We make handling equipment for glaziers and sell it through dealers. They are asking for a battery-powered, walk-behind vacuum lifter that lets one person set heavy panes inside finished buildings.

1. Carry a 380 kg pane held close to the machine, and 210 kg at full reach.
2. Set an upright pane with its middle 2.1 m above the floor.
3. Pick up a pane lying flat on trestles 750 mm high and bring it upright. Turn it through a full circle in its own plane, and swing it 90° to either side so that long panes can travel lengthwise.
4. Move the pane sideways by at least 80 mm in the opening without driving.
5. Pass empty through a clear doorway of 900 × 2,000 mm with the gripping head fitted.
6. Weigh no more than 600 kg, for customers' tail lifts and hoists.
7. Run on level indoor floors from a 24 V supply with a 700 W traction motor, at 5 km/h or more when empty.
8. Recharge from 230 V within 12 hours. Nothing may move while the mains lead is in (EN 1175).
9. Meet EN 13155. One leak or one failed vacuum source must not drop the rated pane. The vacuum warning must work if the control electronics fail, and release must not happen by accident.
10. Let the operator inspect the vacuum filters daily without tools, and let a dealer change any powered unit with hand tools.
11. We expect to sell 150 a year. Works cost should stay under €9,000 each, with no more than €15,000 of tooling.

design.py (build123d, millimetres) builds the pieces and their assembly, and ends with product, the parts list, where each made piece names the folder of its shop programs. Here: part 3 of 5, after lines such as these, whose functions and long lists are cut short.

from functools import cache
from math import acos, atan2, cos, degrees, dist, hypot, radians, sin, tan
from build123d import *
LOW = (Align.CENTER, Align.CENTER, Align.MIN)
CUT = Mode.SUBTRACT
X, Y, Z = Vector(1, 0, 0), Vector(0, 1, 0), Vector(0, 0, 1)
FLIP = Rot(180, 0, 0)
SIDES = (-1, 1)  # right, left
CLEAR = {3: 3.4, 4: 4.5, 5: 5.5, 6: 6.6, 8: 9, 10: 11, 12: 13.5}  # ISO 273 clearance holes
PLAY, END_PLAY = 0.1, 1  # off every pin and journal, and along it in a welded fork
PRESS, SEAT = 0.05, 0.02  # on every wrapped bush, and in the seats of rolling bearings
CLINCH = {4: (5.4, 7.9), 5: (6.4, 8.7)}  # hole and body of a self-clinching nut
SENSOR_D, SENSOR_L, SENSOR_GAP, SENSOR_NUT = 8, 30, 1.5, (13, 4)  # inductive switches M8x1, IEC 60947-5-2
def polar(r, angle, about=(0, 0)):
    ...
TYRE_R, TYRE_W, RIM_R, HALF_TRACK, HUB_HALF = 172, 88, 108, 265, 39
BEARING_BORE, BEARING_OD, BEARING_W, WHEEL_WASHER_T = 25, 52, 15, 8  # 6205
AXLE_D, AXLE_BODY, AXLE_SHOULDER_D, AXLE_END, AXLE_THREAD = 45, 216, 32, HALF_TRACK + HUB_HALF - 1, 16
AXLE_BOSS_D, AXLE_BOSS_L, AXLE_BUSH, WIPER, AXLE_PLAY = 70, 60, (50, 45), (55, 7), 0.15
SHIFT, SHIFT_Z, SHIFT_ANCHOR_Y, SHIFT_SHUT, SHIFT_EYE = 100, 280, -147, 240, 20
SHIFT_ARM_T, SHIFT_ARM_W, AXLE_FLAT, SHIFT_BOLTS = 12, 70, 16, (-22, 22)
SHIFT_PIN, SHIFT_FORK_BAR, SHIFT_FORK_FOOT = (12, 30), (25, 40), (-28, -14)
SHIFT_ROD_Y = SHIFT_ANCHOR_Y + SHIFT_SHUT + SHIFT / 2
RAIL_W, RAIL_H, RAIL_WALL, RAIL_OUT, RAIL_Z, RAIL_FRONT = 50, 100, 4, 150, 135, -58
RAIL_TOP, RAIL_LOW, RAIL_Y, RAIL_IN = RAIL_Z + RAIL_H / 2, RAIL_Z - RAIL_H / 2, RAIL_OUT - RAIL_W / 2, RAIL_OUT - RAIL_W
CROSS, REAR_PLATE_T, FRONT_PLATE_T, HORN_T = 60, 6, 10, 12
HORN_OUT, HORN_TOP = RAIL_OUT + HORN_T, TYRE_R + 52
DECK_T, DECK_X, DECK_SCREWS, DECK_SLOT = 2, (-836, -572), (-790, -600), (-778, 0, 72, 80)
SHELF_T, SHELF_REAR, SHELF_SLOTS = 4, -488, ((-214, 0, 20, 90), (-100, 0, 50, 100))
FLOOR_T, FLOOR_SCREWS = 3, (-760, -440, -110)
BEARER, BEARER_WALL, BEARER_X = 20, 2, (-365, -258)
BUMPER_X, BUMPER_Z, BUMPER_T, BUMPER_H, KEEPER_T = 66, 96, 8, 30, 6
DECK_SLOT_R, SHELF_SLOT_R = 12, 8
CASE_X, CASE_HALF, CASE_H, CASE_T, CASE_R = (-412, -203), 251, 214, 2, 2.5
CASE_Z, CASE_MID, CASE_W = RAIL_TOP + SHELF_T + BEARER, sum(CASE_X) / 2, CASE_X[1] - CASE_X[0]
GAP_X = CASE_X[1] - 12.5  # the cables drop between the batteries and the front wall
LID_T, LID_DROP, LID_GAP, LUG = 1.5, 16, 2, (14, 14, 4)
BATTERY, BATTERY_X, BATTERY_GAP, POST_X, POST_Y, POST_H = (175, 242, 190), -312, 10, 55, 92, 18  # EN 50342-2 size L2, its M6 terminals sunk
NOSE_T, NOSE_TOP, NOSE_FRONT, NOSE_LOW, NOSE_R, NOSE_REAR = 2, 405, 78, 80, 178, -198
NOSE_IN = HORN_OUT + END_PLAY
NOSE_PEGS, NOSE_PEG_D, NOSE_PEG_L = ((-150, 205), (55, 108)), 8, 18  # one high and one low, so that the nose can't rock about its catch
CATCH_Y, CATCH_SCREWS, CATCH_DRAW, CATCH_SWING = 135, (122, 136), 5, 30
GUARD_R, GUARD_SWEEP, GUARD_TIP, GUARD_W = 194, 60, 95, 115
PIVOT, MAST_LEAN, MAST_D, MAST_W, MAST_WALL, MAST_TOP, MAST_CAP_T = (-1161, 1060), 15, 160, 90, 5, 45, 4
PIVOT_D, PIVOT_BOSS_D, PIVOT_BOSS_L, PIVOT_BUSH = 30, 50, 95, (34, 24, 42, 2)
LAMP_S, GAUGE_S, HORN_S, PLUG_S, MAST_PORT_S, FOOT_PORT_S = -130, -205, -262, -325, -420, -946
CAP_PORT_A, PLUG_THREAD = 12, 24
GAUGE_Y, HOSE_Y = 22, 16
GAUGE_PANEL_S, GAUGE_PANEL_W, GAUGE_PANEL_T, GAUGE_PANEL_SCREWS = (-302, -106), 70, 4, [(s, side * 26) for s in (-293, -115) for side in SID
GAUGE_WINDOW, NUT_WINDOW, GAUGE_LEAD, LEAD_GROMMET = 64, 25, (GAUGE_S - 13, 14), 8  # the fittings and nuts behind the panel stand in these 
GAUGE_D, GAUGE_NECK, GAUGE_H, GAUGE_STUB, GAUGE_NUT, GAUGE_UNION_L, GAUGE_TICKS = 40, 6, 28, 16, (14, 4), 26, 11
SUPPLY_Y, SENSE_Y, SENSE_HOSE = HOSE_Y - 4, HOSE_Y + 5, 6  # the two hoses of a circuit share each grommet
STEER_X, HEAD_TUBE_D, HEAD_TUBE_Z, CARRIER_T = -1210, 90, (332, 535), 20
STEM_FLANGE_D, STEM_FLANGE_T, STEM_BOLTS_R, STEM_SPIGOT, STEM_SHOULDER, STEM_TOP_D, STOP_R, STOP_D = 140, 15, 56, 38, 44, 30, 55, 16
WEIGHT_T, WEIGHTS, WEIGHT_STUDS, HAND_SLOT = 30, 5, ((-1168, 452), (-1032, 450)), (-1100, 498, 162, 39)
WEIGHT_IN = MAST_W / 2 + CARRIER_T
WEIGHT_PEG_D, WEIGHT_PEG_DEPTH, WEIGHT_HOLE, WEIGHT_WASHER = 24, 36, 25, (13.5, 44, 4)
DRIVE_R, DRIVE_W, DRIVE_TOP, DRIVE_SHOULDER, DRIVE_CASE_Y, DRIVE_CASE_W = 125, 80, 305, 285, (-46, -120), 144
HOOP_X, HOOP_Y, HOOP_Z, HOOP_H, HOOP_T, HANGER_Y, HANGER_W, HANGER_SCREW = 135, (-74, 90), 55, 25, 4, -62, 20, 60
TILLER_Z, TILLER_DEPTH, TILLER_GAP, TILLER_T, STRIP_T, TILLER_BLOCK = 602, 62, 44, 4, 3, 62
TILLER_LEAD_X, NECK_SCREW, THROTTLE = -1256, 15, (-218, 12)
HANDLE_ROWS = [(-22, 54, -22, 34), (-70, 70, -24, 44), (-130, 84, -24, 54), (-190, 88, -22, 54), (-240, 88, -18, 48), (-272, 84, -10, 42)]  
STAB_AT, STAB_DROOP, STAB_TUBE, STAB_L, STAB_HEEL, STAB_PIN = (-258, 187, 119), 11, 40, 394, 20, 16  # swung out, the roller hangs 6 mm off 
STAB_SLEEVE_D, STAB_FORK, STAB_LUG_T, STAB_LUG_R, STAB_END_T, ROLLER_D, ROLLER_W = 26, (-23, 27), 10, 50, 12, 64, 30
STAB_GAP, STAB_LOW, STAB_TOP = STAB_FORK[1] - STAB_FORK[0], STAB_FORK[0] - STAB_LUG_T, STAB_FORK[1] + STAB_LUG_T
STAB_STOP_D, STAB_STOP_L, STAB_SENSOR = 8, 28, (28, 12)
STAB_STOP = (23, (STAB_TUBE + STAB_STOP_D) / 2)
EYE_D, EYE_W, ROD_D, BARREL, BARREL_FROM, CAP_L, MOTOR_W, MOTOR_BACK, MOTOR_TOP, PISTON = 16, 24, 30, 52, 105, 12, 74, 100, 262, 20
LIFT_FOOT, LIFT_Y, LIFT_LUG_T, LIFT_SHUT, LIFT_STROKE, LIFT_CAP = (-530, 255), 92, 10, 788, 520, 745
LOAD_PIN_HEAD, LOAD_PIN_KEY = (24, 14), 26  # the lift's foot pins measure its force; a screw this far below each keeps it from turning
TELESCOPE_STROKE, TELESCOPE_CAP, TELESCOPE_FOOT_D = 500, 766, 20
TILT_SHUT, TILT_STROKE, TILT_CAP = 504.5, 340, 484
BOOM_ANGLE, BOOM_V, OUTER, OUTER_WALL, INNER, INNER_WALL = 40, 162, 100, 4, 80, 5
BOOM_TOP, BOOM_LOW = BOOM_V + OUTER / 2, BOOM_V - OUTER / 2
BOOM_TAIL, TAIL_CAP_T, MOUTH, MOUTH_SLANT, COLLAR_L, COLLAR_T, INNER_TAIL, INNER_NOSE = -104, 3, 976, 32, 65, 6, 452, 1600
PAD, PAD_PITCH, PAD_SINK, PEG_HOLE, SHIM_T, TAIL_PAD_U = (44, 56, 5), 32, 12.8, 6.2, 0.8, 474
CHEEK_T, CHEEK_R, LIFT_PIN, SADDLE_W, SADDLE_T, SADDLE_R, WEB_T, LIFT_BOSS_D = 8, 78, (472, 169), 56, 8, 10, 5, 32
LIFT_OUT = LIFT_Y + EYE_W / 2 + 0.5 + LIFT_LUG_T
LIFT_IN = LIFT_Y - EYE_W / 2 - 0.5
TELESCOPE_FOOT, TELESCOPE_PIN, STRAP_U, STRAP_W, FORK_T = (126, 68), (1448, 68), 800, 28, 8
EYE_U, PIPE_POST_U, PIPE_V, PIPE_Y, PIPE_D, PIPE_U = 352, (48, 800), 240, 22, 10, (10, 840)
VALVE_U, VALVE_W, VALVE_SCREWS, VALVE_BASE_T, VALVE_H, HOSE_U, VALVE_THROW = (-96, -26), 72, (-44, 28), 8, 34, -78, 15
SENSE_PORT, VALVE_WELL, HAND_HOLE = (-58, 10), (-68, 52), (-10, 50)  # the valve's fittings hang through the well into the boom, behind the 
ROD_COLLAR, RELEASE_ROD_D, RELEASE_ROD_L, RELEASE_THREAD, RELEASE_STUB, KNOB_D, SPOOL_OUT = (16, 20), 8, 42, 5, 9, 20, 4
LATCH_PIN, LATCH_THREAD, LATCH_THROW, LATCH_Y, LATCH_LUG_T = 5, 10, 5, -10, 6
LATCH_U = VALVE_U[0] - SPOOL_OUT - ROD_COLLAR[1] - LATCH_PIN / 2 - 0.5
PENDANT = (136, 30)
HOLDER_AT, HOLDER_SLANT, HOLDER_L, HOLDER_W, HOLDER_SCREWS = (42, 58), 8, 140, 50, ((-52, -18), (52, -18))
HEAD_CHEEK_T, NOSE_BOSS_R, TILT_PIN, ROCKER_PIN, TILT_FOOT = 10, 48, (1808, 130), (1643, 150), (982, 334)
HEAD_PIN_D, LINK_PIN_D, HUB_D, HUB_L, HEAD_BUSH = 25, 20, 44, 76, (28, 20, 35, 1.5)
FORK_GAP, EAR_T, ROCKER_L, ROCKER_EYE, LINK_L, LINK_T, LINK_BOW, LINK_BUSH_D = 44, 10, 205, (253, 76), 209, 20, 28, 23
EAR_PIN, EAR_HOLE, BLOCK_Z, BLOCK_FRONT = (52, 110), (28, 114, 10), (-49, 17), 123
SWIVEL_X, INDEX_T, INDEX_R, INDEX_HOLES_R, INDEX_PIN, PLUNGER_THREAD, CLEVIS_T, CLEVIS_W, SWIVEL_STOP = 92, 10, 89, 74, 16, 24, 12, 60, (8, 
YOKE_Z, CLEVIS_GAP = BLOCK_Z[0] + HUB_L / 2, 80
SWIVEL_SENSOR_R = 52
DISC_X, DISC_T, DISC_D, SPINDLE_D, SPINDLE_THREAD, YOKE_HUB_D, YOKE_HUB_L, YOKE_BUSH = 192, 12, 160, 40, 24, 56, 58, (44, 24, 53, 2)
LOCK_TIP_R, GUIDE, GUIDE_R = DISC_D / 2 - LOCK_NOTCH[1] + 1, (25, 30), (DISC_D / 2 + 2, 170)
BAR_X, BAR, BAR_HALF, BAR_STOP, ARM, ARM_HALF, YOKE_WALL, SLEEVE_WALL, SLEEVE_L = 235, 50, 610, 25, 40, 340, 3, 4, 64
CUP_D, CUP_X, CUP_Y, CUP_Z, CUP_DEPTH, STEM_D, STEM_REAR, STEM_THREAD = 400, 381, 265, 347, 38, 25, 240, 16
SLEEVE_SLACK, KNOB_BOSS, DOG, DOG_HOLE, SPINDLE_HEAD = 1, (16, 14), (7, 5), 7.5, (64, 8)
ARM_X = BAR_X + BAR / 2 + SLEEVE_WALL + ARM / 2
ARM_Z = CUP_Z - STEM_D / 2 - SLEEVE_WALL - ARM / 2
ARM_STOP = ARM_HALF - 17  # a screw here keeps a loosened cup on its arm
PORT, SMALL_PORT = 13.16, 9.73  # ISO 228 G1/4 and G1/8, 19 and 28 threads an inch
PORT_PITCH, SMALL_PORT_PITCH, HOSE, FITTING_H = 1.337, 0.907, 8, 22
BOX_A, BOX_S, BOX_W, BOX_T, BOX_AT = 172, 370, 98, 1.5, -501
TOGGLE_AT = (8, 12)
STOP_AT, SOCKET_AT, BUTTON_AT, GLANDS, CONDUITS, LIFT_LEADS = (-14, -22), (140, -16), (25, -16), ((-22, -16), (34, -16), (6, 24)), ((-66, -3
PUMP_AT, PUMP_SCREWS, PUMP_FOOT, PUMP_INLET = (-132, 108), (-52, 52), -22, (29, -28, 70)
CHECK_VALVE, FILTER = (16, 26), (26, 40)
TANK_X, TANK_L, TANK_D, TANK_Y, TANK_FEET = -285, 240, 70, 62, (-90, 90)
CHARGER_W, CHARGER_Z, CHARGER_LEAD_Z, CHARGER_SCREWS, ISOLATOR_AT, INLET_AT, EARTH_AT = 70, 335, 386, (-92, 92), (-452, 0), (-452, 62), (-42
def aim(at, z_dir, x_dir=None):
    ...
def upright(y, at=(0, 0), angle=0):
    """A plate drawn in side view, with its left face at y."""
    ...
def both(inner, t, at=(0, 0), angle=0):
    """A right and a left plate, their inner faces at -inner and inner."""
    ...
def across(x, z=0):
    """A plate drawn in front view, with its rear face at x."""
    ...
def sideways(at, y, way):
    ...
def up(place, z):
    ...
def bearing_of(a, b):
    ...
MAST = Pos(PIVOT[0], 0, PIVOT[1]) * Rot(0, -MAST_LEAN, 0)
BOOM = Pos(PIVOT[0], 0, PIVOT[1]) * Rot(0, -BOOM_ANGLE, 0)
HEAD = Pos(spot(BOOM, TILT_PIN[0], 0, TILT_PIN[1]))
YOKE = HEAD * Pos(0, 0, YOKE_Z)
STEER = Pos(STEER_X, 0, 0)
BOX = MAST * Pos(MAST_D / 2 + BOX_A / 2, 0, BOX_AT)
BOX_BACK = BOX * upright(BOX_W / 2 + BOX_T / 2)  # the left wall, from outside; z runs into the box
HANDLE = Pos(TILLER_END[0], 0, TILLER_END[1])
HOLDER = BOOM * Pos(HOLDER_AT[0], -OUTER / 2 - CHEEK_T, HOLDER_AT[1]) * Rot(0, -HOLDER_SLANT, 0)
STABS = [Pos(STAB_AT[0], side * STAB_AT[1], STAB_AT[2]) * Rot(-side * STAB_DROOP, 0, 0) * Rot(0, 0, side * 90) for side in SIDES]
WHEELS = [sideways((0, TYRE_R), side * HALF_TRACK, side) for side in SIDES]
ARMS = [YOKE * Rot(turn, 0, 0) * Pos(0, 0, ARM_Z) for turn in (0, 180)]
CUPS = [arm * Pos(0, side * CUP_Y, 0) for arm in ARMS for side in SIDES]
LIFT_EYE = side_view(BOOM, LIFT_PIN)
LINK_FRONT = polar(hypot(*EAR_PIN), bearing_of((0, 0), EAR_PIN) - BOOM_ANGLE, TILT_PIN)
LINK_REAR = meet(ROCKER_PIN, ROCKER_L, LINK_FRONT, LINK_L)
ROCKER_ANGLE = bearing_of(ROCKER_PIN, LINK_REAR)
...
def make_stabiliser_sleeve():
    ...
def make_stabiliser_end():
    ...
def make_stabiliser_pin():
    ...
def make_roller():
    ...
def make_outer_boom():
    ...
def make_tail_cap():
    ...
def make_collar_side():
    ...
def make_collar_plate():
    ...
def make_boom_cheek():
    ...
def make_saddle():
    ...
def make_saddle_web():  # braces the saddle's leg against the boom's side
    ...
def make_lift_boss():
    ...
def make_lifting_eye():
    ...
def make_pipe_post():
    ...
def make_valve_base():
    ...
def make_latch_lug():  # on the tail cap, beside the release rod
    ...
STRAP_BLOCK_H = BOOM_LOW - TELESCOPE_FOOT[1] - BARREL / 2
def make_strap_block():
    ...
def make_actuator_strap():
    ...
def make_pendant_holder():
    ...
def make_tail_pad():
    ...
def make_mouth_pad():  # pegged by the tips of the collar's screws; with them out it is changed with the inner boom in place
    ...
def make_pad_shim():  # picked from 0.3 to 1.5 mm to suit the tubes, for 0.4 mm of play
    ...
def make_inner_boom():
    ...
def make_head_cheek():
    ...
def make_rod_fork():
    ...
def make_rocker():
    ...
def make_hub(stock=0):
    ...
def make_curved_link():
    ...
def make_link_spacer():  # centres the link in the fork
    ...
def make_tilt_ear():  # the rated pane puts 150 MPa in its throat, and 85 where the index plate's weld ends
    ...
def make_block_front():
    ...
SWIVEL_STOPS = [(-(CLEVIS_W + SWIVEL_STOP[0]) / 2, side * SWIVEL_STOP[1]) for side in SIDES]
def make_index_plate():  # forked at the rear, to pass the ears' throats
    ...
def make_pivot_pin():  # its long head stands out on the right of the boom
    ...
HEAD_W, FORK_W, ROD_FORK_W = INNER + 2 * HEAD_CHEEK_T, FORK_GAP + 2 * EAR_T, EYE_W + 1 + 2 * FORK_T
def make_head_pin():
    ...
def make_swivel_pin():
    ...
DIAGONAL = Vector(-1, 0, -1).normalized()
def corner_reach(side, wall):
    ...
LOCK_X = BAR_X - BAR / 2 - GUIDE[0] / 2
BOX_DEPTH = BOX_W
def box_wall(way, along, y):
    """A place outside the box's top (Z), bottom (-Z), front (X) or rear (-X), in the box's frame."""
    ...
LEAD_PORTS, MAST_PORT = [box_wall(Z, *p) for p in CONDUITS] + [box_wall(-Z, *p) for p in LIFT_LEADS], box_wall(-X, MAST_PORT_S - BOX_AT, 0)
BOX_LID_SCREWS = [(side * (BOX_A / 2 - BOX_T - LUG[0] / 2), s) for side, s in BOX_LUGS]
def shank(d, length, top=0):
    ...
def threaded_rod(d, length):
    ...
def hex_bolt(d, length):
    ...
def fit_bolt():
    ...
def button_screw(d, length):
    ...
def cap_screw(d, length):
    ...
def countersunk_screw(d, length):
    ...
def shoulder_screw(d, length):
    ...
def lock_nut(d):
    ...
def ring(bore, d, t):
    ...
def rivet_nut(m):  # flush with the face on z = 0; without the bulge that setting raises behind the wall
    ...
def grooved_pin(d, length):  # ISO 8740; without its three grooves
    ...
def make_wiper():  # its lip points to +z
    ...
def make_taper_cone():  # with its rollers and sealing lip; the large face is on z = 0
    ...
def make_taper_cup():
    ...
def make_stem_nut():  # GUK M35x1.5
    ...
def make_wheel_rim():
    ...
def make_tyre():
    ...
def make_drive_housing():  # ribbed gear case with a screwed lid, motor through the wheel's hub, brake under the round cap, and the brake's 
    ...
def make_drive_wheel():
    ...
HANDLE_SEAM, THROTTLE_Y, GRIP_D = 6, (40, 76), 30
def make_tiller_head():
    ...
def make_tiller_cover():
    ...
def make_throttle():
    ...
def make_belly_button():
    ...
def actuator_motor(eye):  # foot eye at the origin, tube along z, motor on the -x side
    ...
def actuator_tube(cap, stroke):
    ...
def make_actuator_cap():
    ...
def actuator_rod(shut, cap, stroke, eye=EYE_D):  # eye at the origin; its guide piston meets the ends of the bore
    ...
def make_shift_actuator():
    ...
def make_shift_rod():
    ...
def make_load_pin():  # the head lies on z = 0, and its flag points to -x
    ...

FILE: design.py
def make_gauge_union():  # G1/8 inside; the gauge's stub seals on its floor, at z = 0
    with BuildPart() as union:
        hexagon(13, -7, 4)
        boss(SENSE_HOSE + 4, 4, Pos(0, 0, 4))
        hexagon(11, 8, GAUGE_UNION_L)
        drill(SMALL_PORT, 7, Pos(0, 0, -7) * FLIP)
        drill(4, GAUGE_UNION_L, Pos(0, 0, GAUGE_UNION_L))
    return union.part


def make_vacuum_gauge():  # its neck bears on the panel, at z = 0; the scale runs from 0 to -100 kPa
    r, dial = GAUGE_D / 2, GAUGE_H - 2
    with BuildPart() as gauge:
        boss(SMALL_PORT, GAUGE_STUB, Pos(0, 0, -GAUGE_STUB))
        turn([(0, 0), (7, 0), (7, GAUGE_NECK), (r, GAUGE_NECK), (r, GAUGE_H, 1.5), (r - 2.5, GAUGE_H), (r - 2.5, dial), (0, dial)])
        with Locations((0, 0, dial)), PolarLocations(r - 5.5, GAUGE_TICKS, -135, 270, endpoint=True):
            Box(4, 0.8, 0.8, mode=CUT)
        extrude(Pos(0, 0, dial) * belted([(0, 0, 2), (*polar(r - 8, 70), 0.4)]), 1, dir=Z)
    return gauge.part


def make_proximity_switch():  # its face is on z = 0, and its lead leaves the other end
    with BuildPart() as switch:
        turn([(0, 0), (SENSOR_D / 2 - 0.8, 0), (SENSOR_D / 2, 0.8), (SENSOR_D / 2, SENSOR_L - 0.8), (SENSOR_D / 2 - 0.8, SENSOR_L), (0, SENSOR_L)])
    return switch.part


def make_tail_plug():  # its flange lies on z = 0
    r = HAND_HOLE[1] / 2
    with BuildPart() as plug:
        turn([(0, 0), (r - 2, 0), (r - 2, -7), (r - 0.5, -7), (r + 0.2, -6), (r + 0.2, 0), (r + 2, 0), (r + 2, 2, 1.5), (0, 2)])
    return plug.part


def make_hose_tee():
    ways = [aim((0, 0, 0), way) for way in (Z, -Z, X)]
    with BuildPart() as tee:
        Box(13, 12, 13)
        boss(11, 20, *ways)
        boss(15, 14, *(way * Pos(0, 0, 20) for way in ways))
        drill(HOSE + 0.2, 34, *(way * Pos(0, 0, 34) for way in ways))
    return tee.part


def make_pipe_coupling():  # compression end for the 10 mm pipe on z = 0
    with BuildPart() as coupling:
        hexagon(19, -15, 0)
        turn([(0, 0), (8, 0), (8, 6), (11, 6), (11, 24), (8, 26), (8, 32), (6.5, 32), (6.5, 46), (0, 46)])
        drill(PIPE_D, 15, aim((0, 0, -15), -Z))
        drill(6, 46, Pos(0, 0, 46))
    return coupling.part


def make_pipe_union():  # G1/4 to the 10 mm pipe
    length = PIPE_U[0] - VALVE_U[1]
    with BuildPart() as union:
        boss(PORT, 9, Pos(0, 0, -9))
        hexagon(17, 0, 8)
        boss(13, length - 8, Pos(0, 0, 8))
        hexagon(19, length - 14, length + 10)
        drill(PIPE_D, 10, Pos(0, 0, length + 10))
        drill(7, length + 9, Pos(0, 0, length))
    return union.part


VALVE_Z, SPOOL_Z = BOOM_TOP + VALVE_BASE_T, BOOM_TOP + VALVE_BASE_T + 26
SUPPLY_PORTS, SENSE_PORTS = ([Pos(u, side * y, VALVE_Z) * FLIP for side in SIDES] for u, y in ((HOSE_U, SUPPLY_Y), SENSE_PORT))


def make_release_valve():  # pulling the spool vents the cups and shuts off the tanks. Each circuit has two ports below: G1/4 from its tank, and G1/8 on the cups' side for its gauge
    with BuildPart() as valve:
        block(VALVE_U, (-VALVE_W / 2, VALVE_W / 2), (VALVE_Z, VALVE_Z + VALVE_H), 4)
        boss(20, 8, *(Pos(VALVE_U[0] + 16, side * 18, VALVE_Z + VALVE_H) for side in SIDES))
        drill(PORT, 11, *(aim((VALVE_U[1], side * PIPE_Y, PIPE_V), X) for side in SIDES))
        drill(CLEAR[5], VALVE_H, *(Pos(VALVE_SCREWS[0], side * VALVE_SCREWS[1], VALVE_Z + VALVE_H) for side in SIDES))
        drill(PORT, 11, *SUPPLY_PORTS)
        drill(SMALL_PORT, 9, *SENSE_PORTS)
        drill(10.1, 12, aim((VALVE_U[0], 0, SPOOL_Z), -X))
        drill(12.1, 20 + VALVE_THROW, aim((VALVE_U[0] + 12, 0, SPOOL_Z), -X))
    return valve.part


def make_valve_spool():
    with BuildPart() as spool:
        turn([(0, -32 - VALVE_THROW), (6, -32 - VALVE_THROW), (6, -12 - VALVE_THROW), (5, -12 - VALVE_THROW), (5, SPOOL_OUT), (0, SPOOL_OUT)])
        drill(RELEASE_THREAD, 12, Pos(0, 0, SPOOL_OUT))
        drill(CLEAR[RELEASE_THREAD], 2, Pos(0, 0, SPOOL_OUT))
    return spool.part


def make_ball_knob():  # DIN 319
    with BuildPart() as knob:
        with Locations((0, 0, KNOB_D / 2 - 2)):
            Sphere(KNOB_D / 2)
        split(bisect_by=Plane.XY)
        drill(RELEASE_THREAD, 11, FLIP)
        drill(CLEAR[RELEASE_THREAD], 2, FLIP)
    return knob.part


POSTS = [Pos(POST_X, side * POST_Y, BATTERY[2] - POST_H) for side in SIDES]
LUG_T, LUG_END, FUSE_END = 2, (30, 0, 5), (62, 0, 5)


def make_battery():
    with BuildPart() as battery:
        Box(*BATTERY, align=LOW)
        fillet(battery.edges().filter_by(Axis.Z), 6)
        for side in SIDES:
            block((POST_X - 24, BATTERY[0]), sorted((side * (POST_Y - 26), side * BATTERY[1])), (BATTERY[2] - POST_H, BATTERY[2]), mode=CUT)
        boss(17, POST_H, *POSTS)
        drill(6, 14, *(up(post, POST_H) for post in POSTS))
    return battery.part


def cable_lug(end, width, height):  # the terminal's screw is on the z axis
    with BuildPart() as lug:
        block((-7, 14), (-7, 7), (0, LUG_T), 5)
        block((12, end[0]), (-width / 2, width / 2), (0, height), 2)
        drill(6.4, LUG_T, Pos(0, 0, LUG_T))
    return lug.part


def make_pump():  # feet on rubber grommets, inlet toward -y
    with BuildPart() as pump:
        block((-60, 60), (-32, 28), (0, 4), 6)
        block((-42, 42), (-26, 26), (4, 14), 4)
        boss(52, 62, aim((-44, 0, 38), X))
        block((14, 44), (-28, 28), (10, 88), 6)
        drill(PORT, 11, aim(PUMP_INLET, -Y))
        drill(CLEAR[4], 4, *(Pos(x, PUMP_FOOT, 4) for x in PUMP_SCREWS))
    return pump.part


def make_check_valve():  # G1/4 at both ends
    d, length = CHECK_VALVE
    with BuildPart() as valve:
        boss(PORT, 9, Pos(0, 0, -9))
        hexagon(d + 1, 0, length)
        drill(PORT, 11, Pos(0, 0, length))
    return valve.part


def inline(d, length):
    """A filter or switch on a G1/4 stub."""
    with BuildPart() as unit:
        boss(PORT, 9, Pos(0, 0, -9))
        hexagon(17, 0, 6)
        turn([(0, 6), (d / 2, 6), (d / 2, length - 8, 2), (5, length - 6), (5, length), (0, length)])
    return unit.part


TANK_PORTS = {"valve": (-1, -1), "switch": (1, 1), "pump": (1, -1)}  # which end, and low or high
TANK_FOOT_T, TANK_THREADS = 10, [Pos(x, -TANK_D / 2 - 7, 0) * FLIP for x in TANK_FEET]


def tank_port(name):
    end, level = TANK_PORTS[name]
    return aim((end * TANK_L / 2, 0, TANK_D / 2 + 2 + level * 15), X * end)


def make_tank():
    with BuildPart() as tank:
        boss(TANK_D, TANK_L, aim((-TANK_L / 2, 0, TANK_D / 2 + 2), X))
        for x in TANK_FEET:
            block((x - 10, x + 10), (-TANK_D / 2 - 14, 20), (0, TANK_FOOT_T))
        drill(TANK_D - 4, TANK_L - 20, aim((TANK_L / 2 - 10, 0, TANK_D / 2 + 2), X))
        drill(PORT, 10, *(tank_port(name) for name in TANK_PORTS))
        drill(5, TANK_FOOT_T, *TANK_THREADS)
    return tank.part


def finned_unit(length, width, height, pitch, hole):
    """A charger, controller, contactor or fuse holder on a foot plate."""
    with BuildPart() as unit:
        block((pitch[0] - 8, pitch[1] + 8), (-width / 2, width / 2), (0, 5), 4)
        block((-length / 2, length / 2), (-width / 2, width / 2), (5, height), 5)
        for y in range(14 - width // 2, width // 2 - 14, 10) if length > 60 else ():
            block((20 - length / 2, length / 2 - 20), (y, y + 4), (height - 5, height), mode=CUT)
        drill(hole, 5, *(Pos(x, 0, 5) for x in pitch))
    return unit.part


def panel_unit(collar, head, depth):
    """A button or socket for a 22.5 mm hole; collar and head are (diameter, height)."""
    with BuildPart() as unit:
        boss(22, depth, Pos(0, 0, -depth))
        boss(*collar, Pos(0, 0, 0))
        turn([(0, collar[1]), (head[0] / 2, collar[1]), (head[0] / 2, collar[1] + head[1], 3), (0, collar[1] + head[1])])
    return unit.part


def make_speed_switch():
    with BuildPart() as switch:
        boss(12, 22, Pos(0, 0, -22))
        hexagon(14, 0, 4)
        turn([(0, 4), (5, 4), (5, 9), (2, 11), (3, 24, 1.5), (0, 24)])
    return switch.part


def make_gland():  # M32
    with BuildPart() as gland:
        boss(32, 10, Pos(0, 0, -10))
        hexagon(38, 0, 7)
        turn([(0, 7), (16, 7), (16, 12), (20, 12), (20, 40, 7), (0, 40)])
        drill(25, 50, Pos(0, 0, 40))
    return gland.part


def make_lead_gland():  # M16
    with BuildPart() as gland:
        boss(16, 8, Pos(0, 0, -8))
        hexagon(20, 0, 5)
        turn([(0, 5), (8, 5), (8, 8), (10, 8), (10, 20, 3), (0, 20)])
        drill(11, 28, Pos(0, 0, 20))
    return gland.part


def slot_trim(length, width, r, t):  # an edge protector round a cable slot; its lower lip is left off
    with BuildPart() as trim:
        for grow, z, mode in ((2, (0, 1.5), Mode.ADD), (0.2, (-t - 1.5, 0), Mode.ADD), (-1.5, (-t - 1.5, 1.5), CUT)):
            block((-length / 2 - grow, length / 2 + grow), (-width / 2 - grow, width / 2 + grow), z, r + grow, mode)
    return trim.part


def grommet(hole, length=7):  # its flange lies on z = 0, and its shank is squeezed in the hole
    r = hole / 2
    with BuildPart() as bush:
        turn([(r - 2, -length), (r - 0.5, -length), (r + 0.2, 1 - length), (r + 0.2, 0), (r + 2, 0), (r + 2, 2), (r - 2, 2, 1.5)])
    return bush.part


LOCK_WASHER_T, EARTH_LUG_T, EARTH_BARREL_X, EARTH_BARREL_L = 0.5, 0.8, 8.5, 10


def make_earth_lug():
    with BuildPart() as lug:
        boss(8, EARTH_LUG_T, Location())
        block((0, EARTH_BARREL_X), (-2, 2), (0, EARTH_LUG_T))
        boss(4.6, EARTH_BARREL_L, Pos(EARTH_BARREL_X, 0, 0))
        drill(3.2, EARTH_BARREL_L - 2, Pos(EARTH_BARREL_X, 0, EARTH_BARREL_L))
        drill(4.3, EARTH_LUG_T, Pos(0, 0, EARTH_LUG_T))
    return lug.part


def clinch_nut(m):
    hole, body = CLINCH[m]
    with BuildPart() as nut:
        turn([(m / 2, -0.9), (hole / 2, -0.9), (hole / 2, 0), (body / 2, 0), (body / 2, 2), (m / 2, 2)])
    return nut.part

def thin_nut(d, af, height):
    with BuildPart() as nut:
        hexagon(af, 0, height)
        drill(d, height, Pos(0, 0, height))
    return nut.part


def panel_nut(d):
    return thin_nut(d, d + 6, 5)


def stud_unit(profile, stud=12):
    """A horn or plug on a threaded stud."""
    with BuildPart() as unit:
        boss(stud, 10, Pos(0, 0, -10))
        turn([(0, 0), *profile, (0, profile[-1][1])])
    return unit.part


def make_signal_lamp():
    with BuildPart() as lamp:
        boss(12, 10, Pos(0, 0, -10))
        block((-8, 8), (-14, 14), (0, 42))
        revolve(aim((8, 0, 27), X) * (Plane.XZ * cornered([(0, 0), (13, 0), (13, 64, 4), (7, 70), (6, 92, 3), (0, 92)])), Axis((0, 0, 27), X))
    return lamp.part


def make_pendant():
    with BuildPart() as pendant:
        block((-PENDANT[0] / 2, PENDANT[0] / 2), (-HOLDER_W + 4, -4), (0, PENDANT[1]), 8)
        fillet(pendant.edges().group_by(Axis.Z)[-1], 6)
        boss(12, 2, *(Pos(x, y, PENDANT[1]) for x in range(-48, 49, 24) for y in (-33, -17)))
    return pendant.part


def make_nose_catch():
    with BuildPart() as catch:
        block((0, 2), (-12, 12), (CATCH_SCREWS[0] - 26, CATCH_SCREWS[1] + 7))
        block((2, 12), (-10, 10), (CATCH_SCREWS[0] - 26, CATCH_SCREWS[0] - 7), 3)
        block((2, 12), (-7.1, 7.1), (CATCH_SCREWS[0] - 26, CATCH_SCREWS[0] - 7), mode=CUT)
        drill(CLEAR[4], 2, *(aim((2, 0, z), X) for z in CATCH_SCREWS))
    return catch.part


CATCH_PIVOT = (sum(LOOP_X) / 2, CATCH_SCREWS[0] - 14)


def make_catch_loop():  # lever and wire loop as one solid, which drops by the toggle's draw and then swings out
    loop = [x - NOSE_FRONT - NOSE_T for x in LOOP_X]
    with BuildPart() as catch:
        block(loop, (-16, 16), (LOOP_Z - 5, CATCH_SCREWS[0] - 28))
        block(loop, (-11, 11), (LOOP_Z, CATCH_SCREWS[0] - 33), mode=CUT)
        block((loop[0], loop[1] + 3), (-7, 7), (CATCH_SCREWS[0] - 30, CATCH_PIVOT[1] + 4), 1)
    return catch.part


def make_thumb_screw():
    with BuildPart() as screw:
        shank(4, 10)
        turn([(0, 0), (5, 0), (5, 3), (10, 4), (10, 11, 3), (0, 11)])
    return screw.part


# ---- Places of the copies
def pinned(at, width, washer, frame=BOOM):
    """A pin from the left, and its washer and screw on the right."""
    return [frame * sideways(at, width / 2, 1), frame * sideways(at, -width / 2, -1), frame * sideways(at, -width / 2 - washer, -1)]


def outward(at, y, frame=Location()):
    """A right and a left place at -y and y, pointing away from the middle."""
    return [frame * sideways(at, side * y, side) for side in SIDES]


WIDE_WASHER = {8: (8.4, 24, 2), 10: (10.5, 30, 2.5)}  # ISO 7093
BIG_PINS = [pinned(at, HEAD_W, WIDE_WASHER[10][2]) for at in (TILT_PIN, ROCKER_PIN, TILT_FOOT)]
SMALL_PINS = [pinned(at, width, WIDE_WASHER[8][2]) for at, width in
              ((LINK_FRONT, FORK_W), (LINK_REAR, FORK_W), (TILT_EYE, FORK_W), (TELESCOPE_PIN, ROD_FORK_W), (TELESCOPE_FOOT, OUTER + 2 * CHEEK_T))]
SWIVEL = YOKE * Pos(SWIVEL_X, 0, 0)
SPINDLE = YOKE * aim((DISC_X, 0, 0), X, Z)
HUBS = [BOOM * sideways(ROCKER_PIN, 0, 1), HEAD * sideways((0, 0), 0, 1), SWIVEL]
UPPER_LUGS = [up(STABS[0], STAB_FORK[1]), up(STABS[1], STAB_TOP) * FLIP]
STAB_LOCKS = [stab * aim((STAB_LUG_R - DISC_D / 2, 0, (STAB_TUBE + GUIDE[0]) / 2), X, Z * side) for stab, side in zip(STABS, SIDES)]  # both knobs point forward, and outward when folded
LOCK, LATCH = YOKE * aim((LOCK_X, 0, 0), -Z, -X), BOOM * sideways((LATCH_U, SPOOL_Z), LATCH_Y - LATCH_LUG_T, -1)
LOCKS = [LOCK, *STAB_LOCKS]
# The switches' faces: under the clevis while the swivel is straight, and over each arm once it is out far enough to fall to its stop
SENSORS = [SWIVEL * Pos(SWIVEL_SENSOR_R, 0, CLEVIS_GAP / 2 - SENSOR_GAP) * FLIP, *(stab * Pos(STAB_SENSOR[0], -side * STAB_SENSOR[1], STAB_TUBE / 2 + SENSOR_GAP) for stab, side in zip(STABS, SIDES))]
SENSOR_NUTS = [up(sensor, depth - SENSOR_GAP) for sensor, depth in zip(SENSORS, (CLEVIS_GAP / 2 + YOKE_Z - BLOCK_Z[1], *[STAB_TOP - STAB_TUBE / 2] * 2))]
GAUGE_PANEL = MAST * mast_rear(0)
GAUGES, GAUGE_LEADS = ([GAUGE_PANEL * Pos(s, side * y, GAUGE_PANEL_T) for side in SIDES] for s, y in ((GAUGE_S, GAUGE_Y), GAUGE_LEAD))
LAMP, HORN = (GAUGE_PANEL * Pos(s, 0, GAUGE_PANEL_T) for s in (LAMP_S, HORN_S))
GAUGE_UNIONS = [up(gauge * FLIP, GAUGE_STUB) for gauge in GAUGES]
SPOOL, AXLE_BOSSES = BOOM * aim((VALVE_U[0], 0, SPOOL_Z), -X), outward((0, TYRE_R), HORN_OUT - AXLE_BOSS_L)
WIPERS = [place for seat in AXLE_BOSSES for place in (up(seat, WIPER_SEAT) * FLIP, up(seat, AXLE_BOSS_L - WIPER_SEAT))]
ANCHOR_FORK, SHIFT_FORK = (aim((SHIFT_X - way * SHIFT_EYE / 2, y, SHIFT_Z), X * way, Z) for y, way in ((SHIFT_ANCHOR_Y, 1), (SHIFT_ROD_Y, -1)))
LOAD_PINS = [aim((LIFT_FOOT[0], side * LIFT_OUT, LIFT_FOOT[1]), Y * side, Z) for side in SIDES]
HOOP_BOLTS = [STEER * aim((side * (HOOP_X + HOOP_T), HANGER_Y, HOOP_Z + HOOP_H / 2), X * side) for side in SIDES]
ARM_STOPS = [arm * aim((ARM_X - ARM / 2, side * ARM_STOP, 0), -X) for arm in ARMS for side in SIDES]
BARS = [YOKE * Rot(turn, 0, 0) * Pos(BAR_X, 0, 0) for turn in (0, 180)]
CUP_SLEEVES = [cup * Pos(ARM_X - SLEEVE_SLACK, 0, -SLEEVE_SLACK) for cup in CUPS]
STEMS = [cup * aim((STEM_REAR, 0, CUP_Z - ARM_Z), X) for cup in CUPS]
KNOBS = [cup * Pos(ARM_X, 0, 0) * aim(DIAGONAL * corner_reach(ARM, YOKE_WALL), DIAGONAL) for cup in CUPS]
SHELF_TOP = RAIL_TOP + SHELF_T
PUMPS = [Pos(PUMP_AT[0], side * PUMP_AT[1], SHELF_TOP) * Rot(0, 0, 90 - side * 90) for side in SIDES]
CHECK_VALVES = [pump * aim(PUMP_INLET, -Y) for pump in PUMPS]
FILTERS = [up(valve, CHECK_VALVE[1]) for valve in CHECK_VALVES]  # under the nose, which lifts off by hand
TANKS = [Pos(TANK_X, side * TANK_Y, RAIL_LOW) * Rot(0, 0, 90 - side * 90) for side in SIDES]
TANK_ENDS = {name: [tank * tank_port(port) for tank, port in zip(TANKS, ports)] for name, ports in (("valve", ("pump", "valve")), ("pump", ("valve", "pump")), ("switch", ("switch", "switch")))}  # the right tank lies end for end
BATTERY_Z, BATTERY_Y = CASE_Z + CASE_T, (BATTERY[1] + BATTERY_GAP) / 2
BATTERY_TOP, LID_Z = BATTERY_Z + BATTERY[2], CASE_Z + CASE_H + LID_T
POLES = [Pos(BATTERY_X + POST_X, side * BATTERY_Y + end * POST_Y, BATTERY_TOP) * Rot(0, 0, angle) for side, end, angle in ((-1, -1, 90), (-1, 1, 180), (1, -1, 180), (1, 1, -90))]
TOGGLE = BOX * box_wall(X, *TOGGLE_AT)
CHARGER = aim((CASE_X[1], 0, CHARGER_Z), X, Y)
PANEL = [BOX * box_wall(Z, *STOP_AT), BOX * box_wall(X, *SOCKET_AT), BOX * box_wall(X, *BUTTON_AT), Pos(*ISOLATOR_AT, SHELF_TOP), Pos(*INLET_AT, SHELF_TOP)]
GROMMETS = [up(BOX * MAST_PORT * FLIP, BOX_T), *(Pos(GAP_X, side * 30, CASE_Z) * FLIP for side in SIDES), aim((CASE_X[1], 0, CHARGER_LEAD_Z), X),
            Pos(TILLER_LEAD_X, 0, TILLER_Z + TILLER_DEPTH / 2)]
EARTH = aim((*EARTH_AT, RAIL_TOP - LOCK_WASHER_T), -Z, -X)
HOSE_GROMMETS = [*(MAST * Pos(CAP_PORT_A, side * HOSE_Y, MAST_TOP + MAST_CAP_T) for side in SIDES),
                 *(BOOM * aim((HOSE_U, side * HOSE_Y, BOOM_LOW), -Z) for side in SIDES)]
FOOT_GROMMETS = [MAST * up(mast_front(FOOT_PORT_S, side * HOSE_Y), REAR_PLATE_T) for side in SIDES]
GLAND_PLACES, LEAD_GLANDS = [BOX * box_wall(-Z, *p) for p in GLANDS], [BOX * port for port in LEAD_PORTS]
DECK_NUTS, FLOOR_NUTS = ([Pos(x, side * RAIL_Y, z) * turned for x in row for side in SIDES] for row, z, turned in ((DECK_SCREWS, RAIL_TOP, Location()), (FLOOR_SCREWS, RAIL_LOW, FLIP)))
BEARER_NUTS, BAR_STOPS = [Pos(x, 0, CASE_Z) for x in BEARER_X], [bar * aim((-BAR / 2, 0, BAR_STOP - BAR_HALF), -X) for bar in BARS]
SLEEVE_BOLTS = [arm * aim((BAR_X - BAR / 2, 0, 0), -X) for arm in ARMS]
SADDLE_WEBS = [BOOM * aim((LIFT_PIN[0] + end * (SADDLE_W - WEB_T) / 2 - side * WEB_T / 2, 0, BOOM_TOP), X * side, Y * side) for side in SIDES for end in SIDES]
MOUTH_PADS, TAIL_PADS = pad_faces(COLLAR_U, OUTER / 2 - OUTER_WALL, MOUTH_SLANT), pad_faces(TAIL_PAD_U, INNER / 2)
TEES = [Pos(-5, 10, 1960) * Rot(0, -27, 180), aim((195, 45, 2185), Z, -X)]  # red, blue

if __name__ == "__main__":
    def at(places, piece):
        return [place * piece for place in places]

    cap, wide = make_actuator_cap(), {m: ring(*size) for m, size in WIDE_WASHER.items()}
    wheel_bearings = [up(wheel, z) for wheel in WHEELS for z in (-HUB_HALF, HUB_HALF - BEARING_W)]
    tapers = [Pos(STEER_X, 0, STEM_SEAT), Pos(STEER_X, 0, STEM_NUT - 4) * FLIP]
    swivel_pin = CLEVIS_GAP / 2 + CLEVIS_T
    weight_out = WEIGHT_IN + WEIGHTS * WEIGHT_T
    assembly = Compound(children=[
        *at([Pos(0, side * RAIL_Y, RAIL_Z) for side in SIDES], make_rail()),  # Rail
        *at([MAST * upright(RAIL_IN, (MAST_D / 2 + REAR_PLATE_T + CROSS / 2, REAR_PLATE_S + CROSS / 2)), upright(RAIL_IN, (LIFT_FOOT[0], RAIL_TOP - CROSS / 2))], make_cross_tube()),  # Cross tube
        MAST * across(MAST_D / 2) * make_rear_plate(),  # Rear plate-1
        across(RAIL_FRONT) * make_front_plate(),  # Front plate-1
        ANCHOR_FORK * make_anchor_fork(),  # Anchor fork-1
        *at(both(RAIL_OUT, HORN_T), make_axle_horn()),  # Axle horn
        *at(AXLE_BOSSES, make_axle_boss()),  # Axle boss
        *at([up(seat, WIPER_SEAT) for seat in AXLE_BOSSES], sleeve(AXLE_D, AXLE_BUSH[0] + PRESS, AXLE_BUSH[1])),  # Axle bush
        *at(WIPERS, make_wiper()),  # Axle wiper
        *at([place for p in NOSE_PEGS for place in outward(p, RAIL_OUT)], grooved_pin(NOSE_PEG_D, NOSE_PEG_L)),  # Nose peg
        across(BUMPER_X, BUMPER_Z + BUMPER_H / 2) * make_bumper_bar(),  # Bumper bar-1
        upright(CATCH_Y + KEEPER_T / 2) * make_catch_keeper(),  # Catch keeper-1
        *at(both(LIFT_IN - LIFT_LUG_T, LIFT_LUG_T, LIFT_FOOT) + both(LIFT_OUT - LIFT_LUG_T, LIFT_LUG_T, LIFT_FOOT), make_lift_lug()),  # Lift lug
        *at(UPPER_LUGS, make_stabiliser_upper_lug()),  # Stabiliser upper lug
        *at([stab * Pos(STAB_STOP[0], -side * STAB_STOP[1], STAB_TOP - STAB_STOP_L) for stab, side in zip(STABS, SIDES)], grooved_pin(STAB_STOP_D, STAB_STOP_L)),  # Stabiliser stop
        *at([up(stab, STAB_LOW) for stab in STABS], make_stabiliser_lower_lug()),  # Stabiliser lower lug
        Pos(0, 0, RAIL_TOP) * make_shelf(),  # Shelf-1
        *at([Pos(x, 0, SHELF_TOP + BEARER / 2) for x in BEARER_X], make_bearer()),  # Bearer
        Pos(CASE_MID, 0, CASE_Z) * make_battery_box(),  # Battery box-1
        across(CASE_X[1] - CASE_T, CASE_Z) * make_battery_box_front(),  # Battery box front-1
        across(CASE_X[0], CASE_Z) * make_battery_box_back(),  # Battery box back-1
        *at([Pos(CASE_MID + LID_SCREW_X, 0, CASE_Z + CASE_H - LUG[2])] + [BOX_BACK * Pos(*p, BOX_DEPTH - LUG[2]) for p in BOX_LID_SCREWS], make_lid_lug()),  # Lid lug
        MAST * make_mast(),  # Mast-1
        up(MAST, MAST_TOP) * make_mast_cap(),  # Mast cap-1
        upright(PIVOT_BOSS_L / 2, PIVOT) * make_pivot_boss(),  # Pivot boss-1
        *at(outward(PIVOT, PIVOT_BOSS_L / 2), flanged_bush(PIVOT_D, *PIVOT_BUSH)),  # Pivot bush
        *at(both(MAST_W / 2, CARRIER_T), make_weight_carrier()),  # Weight carrier
        *at([place for stud in WEIGHT_STUDS for place in outward(stud, MAST_W / 2)], make_weight_peg()),  # Weight peg
        up(STEER, HEAD_TUBE_Z[0]) * make_head_tube(),  # Head tube-1
        *at([both(WEIGHT_IN + k * WEIGHT_T, WEIGHT_T)[side] for side in (0, 1) for k in range(WEIGHTS)], make_counterweight()),  # Counterweight
        *at([place for stud in WEIGHT_STUDS for place in outward(stud, weight_out)], ring(*WEIGHT_WASHER)),  # Weight washer
        *at([place for stud in WEIGHT_STUDS for place in outward(stud, weight_out + WEIGHT_WASHER[2])], hex_bolt(12, 35)),  # Weight bolt
        Pos(0, 0, RAIL_TOP) * make_deck_cover(),  # Deck cover-1
        *at([up(nut, DECK_T) for nut in DECK_NUTS], button_screw(6, 16)),  # Deck screw
        *at(DECK_NUTS + FLOOR_NUTS + BEARER_NUTS + BAR_STOPS + ARM_STOPS, rivet_nut(6)),  # Rivet nut
        Pos(*DECK_SLOT[:2], RAIL_TOP + DECK_T) * slot_trim(*DECK_SLOT[2:], DECK_SLOT_R, DECK_T),  # Deck trim-1
        Pos(*SHELF_SLOTS[0][:2], SHELF_TOP) * slot_trim(*SHELF_SLOTS[0][2:], SHELF_SLOT_R, SHELF_T),  # Battery slot trim-1
        Pos(*SHELF_SLOTS[1][:2], SHELF_TOP) * slot_trim(*SHELF_SLOTS[1][2:], SHELF_SLOT_R, SHELF_T),  # Pump slot trim-1
        Pos(0, 0, RAIL_LOW - FLOOR_T) * make_floor_plate(),  # Floor plate-1
        *at([up(nut, FLOOR_T) for nut in FLOOR_NUTS], button_screw(6, 16)),  # Floor screw
        Pos(CASE_MID, 0, LID_Z) * Rot(180, 0, 0) * make_battery_lid(),  # Battery lid-1
        Pos(CASE_MID + LID_SCREW_X, 0, LID_Z) * make_thumb_screw(),  # Thumb screw-1
        *at([Pos(BATTERY_X, side * BATTERY_Y, BATTERY_Z) for side in SIDES], make_battery()),  # Battery
        POLES[0] * cable_lug(FUSE_END, 30, 14),  # Main fuse-1
        *at(POLES[1:], cable_lug(LUG_END, 10, 10)),  # Cable lug
        *at([up(pole, LUG_T) for pole in POLES], hex_bolt(6, 12)),  # Terminal bolt
        Pos(sum(BEARER_X) / 2, 0, BATTERY_TOP) * make_battery_clamp(),  # Battery clamp-1
        *at([Pos(x, 0, BATTERY_TOP + 13) for x in BEARER_X], threaded_rod(6, 220)),  # Battery rod
        *at([Pos(x, 0, BATTERY_TOP + 4) for x in BEARER_X], lock_nut(6)),  # Battery nut
        Location() * make_nose_cover(),  # Nose cover-1
        *at(both(NOSE_IN, NOSE_T), make_nose_side()),  # Nose side
        *at(both(NOSE_IN + NOSE_T, GUARD_W, (0, TYRE_R)), make_mudguard()),  # Mudguard
        Pos(NOSE_FRONT + NOSE_T, CATCH_Y, 0) * make_nose_catch(),  # Nose catch-1
        Pos(NOSE_FRONT + NOSE_T, CATCH_Y, 0) * make_catch_loop(),  # Catch loop-1
        *at([aim((NOSE_FRONT + NOSE_T + 2, CATCH_Y, z), X) for z in CATCH_SCREWS], button_screw(4, 6)),  # Catch screw
        *at([aim((NOSE_FRONT, CATCH_Y, z), -X) for z in CATCH_SCREWS], clinch_nut(4)),  # Catch nut
        # front axle
        sideways((0, TYRE_R), 0, 1) * make_axle(),  # Axle-1
        across(-AXLE_FLAT - SHIFT_ARM_T) * make_shift_arm(),  # Shift arm-1
        SHIFT_FORK * make_shift_fork(),  # Shift fork-1
        *at([aim((-AXLE_FLAT - SHIFT_ARM_T, y, TYRE_R), -X) for y in SHIFT_BOLTS], fit_bolt()),  # Shift arm bolt
        SHIFTER * make_shift_actuator(),  # Shift actuator-1
        up(SHIFTER, SHIFT_ROD_Y - SHIFT_ANCHOR_Y) * make_shift_rod(),  # Shift rod-1
        *at([up(fork, SHIFT_PIN[1]) for fork in (ANCHOR_FORK, SHIFT_FORK)], shoulder_screw(*SHIFT_PIN)),  # Shift pin
        *at(WHEELS, make_wheel_rim()),  # Wheel rim
        *at(WHEELS, make_tyre()),  # Tyre
        *at(wheel_bearings, ring(BEARING_BORE, 33.6, BEARING_W)),  # Wheel bearing inner
        *at(wheel_bearings, ring(33.7, BEARING_OD, BEARING_W)),  # Wheel bearing outer
        *at([up(wheel, BEARING_W - HUB_HALF) for wheel in WHEELS], make_bearing_spacer()),  # Bearing spacer
        *at([up(wheel, HUB_HALF) for wheel in WHEELS], make_wheel_washer()),  # Wheel washer
        *at([up(wheel, HUB_HALF + WHEEL_WASHER_T) for wheel in WHEELS], hex_bolt(AXLE_THREAD, 35)),  # Wheel bolt
        # steering, drive unit and tiller
        STEER * make_drive_housing(),  # Drive housing-1
        STEER * sideways((0, DRIVE_R), 0, 1) * make_drive_wheel(),  # Drive wheel-1
        STEER * make_steering_stem(),  # Steering stem-1
        up(STEER, DRIVE_TOP) * make_stem_flange(),  # Stem flange-1
        *at([STEER * Pos(*p, DRIVE_TOP + STEM_FLANGE_T) for p in STEM_BOLTS], cap_screw(10, 30)),  # Stem screw
        STEER * Pos(-STOP_R, 0, DRIVE_TOP) * grooved_pin(STOP_D, 40),  # Steering stop-1
        *at(tapers, make_taper_cone()),  # Steering bearing cone
        *at(tapers, make_taper_cup()),  # Steering bearing cup
        up(STEER, STEM_NUT - 4) * make_dust_cap(),  # Dust cap-1
        up(STEER, STEM_NUT) * make_stem_nut(),  # Stem nut-1
        up(STEER, HOOP_Z) * make_wheel_hoop(),  # Wheel hoop-1
        *at([STEER * Pos(0, HANGER_Y, 0) * Rot(0, 0, angle) for angle in (0, 180)], make_hoop_hanger()),  # Hoop hanger
        *at([STEER * Pos(side * HANGER_SCREW, HANGER_Y, DRIVE_SHOULDER + HOOP_T) for side in SIDES], button_screw(8, 16)),  # Hanger screw
        *at(HOOP_BOLTS, hex_bolt(6, 16)),  # Hoop bolt
        *at([up(bolt * FLIP, 2 * HOOP_T) for bolt in HOOP_BOLTS], lock_nut(6)),  # Hoop nut
        up(STEER, TILLER_Z) * make_tiller_block(),  # Tiller block-1
        *at(both(TILLER_GAP / 2, TILLER_T), make_tiller_side()),  # Tiller side
        upright(TILLER_GAP / 2) * make_tiller_top(),  # Tiller top-1
        upright(TILLER_GAP / 2) * make_tiller_belly(),  # Tiller belly-1
        *at(outward((0, TILLER_Z), TILLER_GAP / 2 + TILLER_T, STEER), ring(8.4, 16, 1.6)),  # Tiller washer
        *at(outward((0, TILLER_Z), TILLER_GAP / 2 + TILLER_T + 1.6, STEER), button_screw(8, 20)),  # Tiller screw
        HANDLE * make_tiller_head(),  # Tiller head-1
        HANDLE * make_tiller_cover(),  # Tiller head cover-1
        HANDLE * sideways(THROTTLE, -THROTTLE_Y[0], -1) * make_throttle(),  # Right throttle-1
        HANDLE * sideways(THROTTLE, THROTTLE_Y[1], -1) * make_throttle(),  # Left throttle-1
        HANDLE * Pos(HANDLE_ROWS[-1][0], 0, 0) * make_belly_button(),  # Belly button-1
        *at(NECK_SCREWS, button_screw(6, 16)),  # Neck screw
        # stabilisers
        *at(STABS, make_stabiliser_arm()),  # Stabiliser arm
        *at([up(stab, STAB_FORK[0] + END_PLAY / 2) for stab in STABS], make_stabiliser_sleeve()),  # Stabiliser sleeve
        *at([stab * aim((STAB_L, 0, 0), X, Y) for stab in STABS], make_stabiliser_end()),  # Stabiliser end
        *at([stab * aim((STAB_L + STAB_END_T + 0.3, 0, 0), X) for stab in STABS], make_roller()),  # Roller
        *at([stab * aim((STAB_L + STAB_END_T + ROLLER_W, 0, 0), X) for stab in STABS], shoulder_screw(16, ROLLER_W)),  # Roller pin
        *at([up(stab, STAB_LOW) * FLIP for stab in STABS], make_stabiliser_pin()),  # Stabiliser pin
        *at(STAB_LOCKS, make_stabiliser_guide()),  # Stabiliser guide
        # outer boom
        BOOM * make_outer_boom(),  # Outer boom-1
        BOOM * across(BOOM_TAIL - TAIL_CAP_T, BOOM_V) * make_tail_cap(),  # Tail cap-1

        BOOM * aim((BOOM_TAIL - TAIL_CAP_T, 0, BOOM_V + HAND_HOLE[0]), -X) * make_tail_plug(),  # Tail plug-1
        *at([BOOM * face for face in pad_faces(COLLAR_U, OUTER / 2, MOUTH_SLANT)[:2]], make_collar_plate()),  # Collar plate
        *at([BOOM * place for place in both(OUTER / 2, COLLAR_T, (COLLAR_U, BOOM_V))], make_collar_side()),  # Collar side
        *at([BOOM * place for place in both(OUTER / 2, CHEEK_T)], make_boom_cheek()),  # Boom cheek
        BOOM * Pos(LIFT_PIN[0], 0, BOOM_TOP) * make_saddle(),  # Saddle-1
        *at(SADDLE_WEBS, make_saddle_web()),  # Saddle web
        *at(outward(LIFT_PIN, OUTER / 2, BOOM), make_lift_boss()),  # Lift boss
        BOOM * across(EYE_U, BOOM_TOP) * make_lifting_eye(),  # Lifting eye-1
        *at([BOOM * across(u, BOOM_TOP) for u in PIPE_POST_U], make_pipe_post()),  # Pipe post
        up(BOOM, BOOM_TOP) * make_valve_base(),  # Valve base-1
        BOOM * upright(LATCH_Y) * make_latch_lug(),  # Latch lug-1
        BOOM * Pos(STRAP_U, 0, BOOM_LOW - STRAP_BLOCK_H / 2) * make_strap_block(),  # Strap block-1
        BOOM * Pos(STRAP_U, 0, TELESCOPE_FOOT[1]) * make_actuator_strap(),  # Actuator strap-1
        *at(outward((STRAP_U, BOOM_LOW - STRAP_BLOCK_H / 2), BARREL / 2 + 2, BOOM), button_screw(6, 12)),  # Strap screw
        HOLDER * make_pendant_holder(),  # Pendant holder-1
        *at([HOLDER * sideways(p, -2, -1) for p in HOLDER_SCREWS], button_screw(5, 8)),  # Holder screw
        HOLDER * make_pendant(),  # Pendant-1
        sideways(PIVOT, -OUTER / 2 - CHEEK_T, -1) * make_pivot_pin(),  # Pivot pin-1
        sideways(PIVOT, OUTER / 2 + CHEEK_T, 1) * ring(10.5, 40, 3),  # Pivot washer-1
        sideways(PIVOT, OUTER / 2 + CHEEK_T + 3, 1) * hex_bolt(10, 20),  # Pivot bolt-1
        *at([BOOM * face * FLIP for face in MOUTH_PADS] + [BOOM * face for face in TAIL_PADS], make_pad_shim()),  # Pad shim
        *at([BOOM * up(face * FLIP, SHIM_T) for face in MOUTH_PADS], make_mouth_pad()),  # Mouth pad
        *at([BOOM * up(face, SHIM_T) for face in TAIL_PADS], make_tail_pad()),  # Tail pad
        *at([BOOM * up(place, OUTER_WALL + COLLAR_T) for place in pad_screws(MOUTH_PADS)], button_screw(6, 14)),  # Mouth screw
        *at([BOOM * up(place, SHIM_T + PAD[2] - 0.8) for place in pad_screws(TAIL_PADS)], countersunk_screw(5, 10)),  # Pad screw
        # actuators
        *at(LIFTS, actuator_motor(EYE_D)),  # Lift motor
        *at(LIFTS, actuator_tube(LIFT_CAP, LIFT_STROKE)),  # Lift tube
        *at([up(lift, LIFT_CAP - CAP_L) for lift in LIFTS], cap),  # Lift cap
        *at([up(lift, LIFT_L) for lift in LIFTS], actuator_rod(LIFT_SHUT, LIFT_CAP, LIFT_STROKE)),  # Lift rod
        *at(outward(LIFT_EYE, LIFT_OUT), shoulder_screw(16, 45)),  # Lift pin
        *at(LOAD_PINS, make_load_pin()),  # Load sensor
        *at([pin * Pos(-LOAD_PIN_KEY, 0, 3) for pin in LOAD_PINS], button_screw(5, 10)),  # Sensor screw
        *at([place * FLIP for place in outward(LIFT_FOOT, LIFT_IN - LIFT_LUG_T)], lock_nut(12)),  # Lift nut
        TELESCOPE * actuator_motor(TELESCOPE_FOOT_D),  # Telescope motor-1
        TELESCOPE * actuator_tube(TELESCOPE_CAP, TELESCOPE_STROKE),  # Telescope tube-1
        up(TELESCOPE, TELESCOPE_CAP - CAP_L) * cap,  # Telescope cap-1
        up(TELESCOPE, TELESCOPE_L) * actuator_rod(TELESCOPE_L - TELESCOPE_STROKE, TELESCOPE_CAP, TELESCOPE_STROKE),  # Telescope rod-1
        TILTER * actuator_motor(HEAD_PIN_D),  # Tilt motor-1
        TILTER * actuator_tube(TILT_CAP, TILT_STROKE),  # Tilt tube-1
        up(TILTER, TILT_CAP - CAP_L) * cap,  # Tilt cap-1
        up(TILTER, TILT_L) * actuator_rod(TILT_SHUT, TILT_CAP, TILT_STROKE, LINK_PIN_D),  # Tilt rod-1
        # inner boom and tilt linkage
        BOOM * make_inner_boom(),  # Inner boom-1
        *at([BOOM * place for place in both(INNER / 2, HEAD_CHEEK_T)], make_head_cheek()),  # Head cheek
        *at([BOOM * place for place in both(EYE_W / 2 + 0.5, FORK_T)], make_rod_fork()),  # Rod fork
        *at([BOOM * place for place in both(FORK_GAP / 2, EAR_T, ROCKER_PIN, ROCKER_ANGLE)], make_rocker()),  # Rocker
        *at([up(hub, -HUB_L / 2) for hub in HUBS], make_hub()),  # Hub
        *at([up(hub * end, HUB_L / 2) for hub in HUBS for end in (FLIP, Location())], flanged_bush(HEAD_PIN_D, *HEAD_BUSH)),  # Head bush
        BOOM * upright(LINK_T / 2, LINK_REAR, bearing_of(LINK_REAR, LINK_FRONT)) * make_curved_link(),  # Curved link-1
        *at([BOOM * sideways(p, -LINK_T / 2, 1) for p in (LINK_FRONT, LINK_REAR)], sleeve(LINK_PIN_D, LINK_BUSH_D + PRESS, LINK_T)),  # Link bush
        *at([place for p in (LINK_FRONT, LINK_REAR) for place in outward(p, LINK_T / 2 + END_PLAY / 4, BOOM)], make_link_spacer()),  # Link spacer
        *at([HEAD * place for place in both(FORK_GAP / 2, EAR_T)], make_tilt_ear()),  # Tilt ear
        HEAD * across(BLOCK_FRONT - 6, sum(BLOCK_Z) / 2) * make_block_front(),  # Block front-1
        HEAD * Pos(SWIVEL_X, 0, BLOCK_Z[1]) * make_index_plate(),  # Index plate-1
        *at([HEAD * Pos(SWIVEL_X + x, y, BLOCK_Z[1]) for x, y in SWIVEL_STOPS], grooved_pin(SWIVEL_STOP[0], 20)),  # Swivel stop
        *at([pin[0] for pin in BIG_PINS[:2]], make_head_pin()),  # Head pin
        up(SWIVEL, swivel_pin) * make_swivel_pin(),  # Swivel pin-1
        *at([pin[1] for pin in BIG_PINS] + [up(SWIVEL * FLIP, swivel_pin)], wide[10]),  # Head washer
        *at([pin[2] for pin in BIG_PINS] + [up(SWIVEL * FLIP, swivel_pin + WIDE_WASHER[10][2])], hex_bolt(10, 20)),  # Head bolt
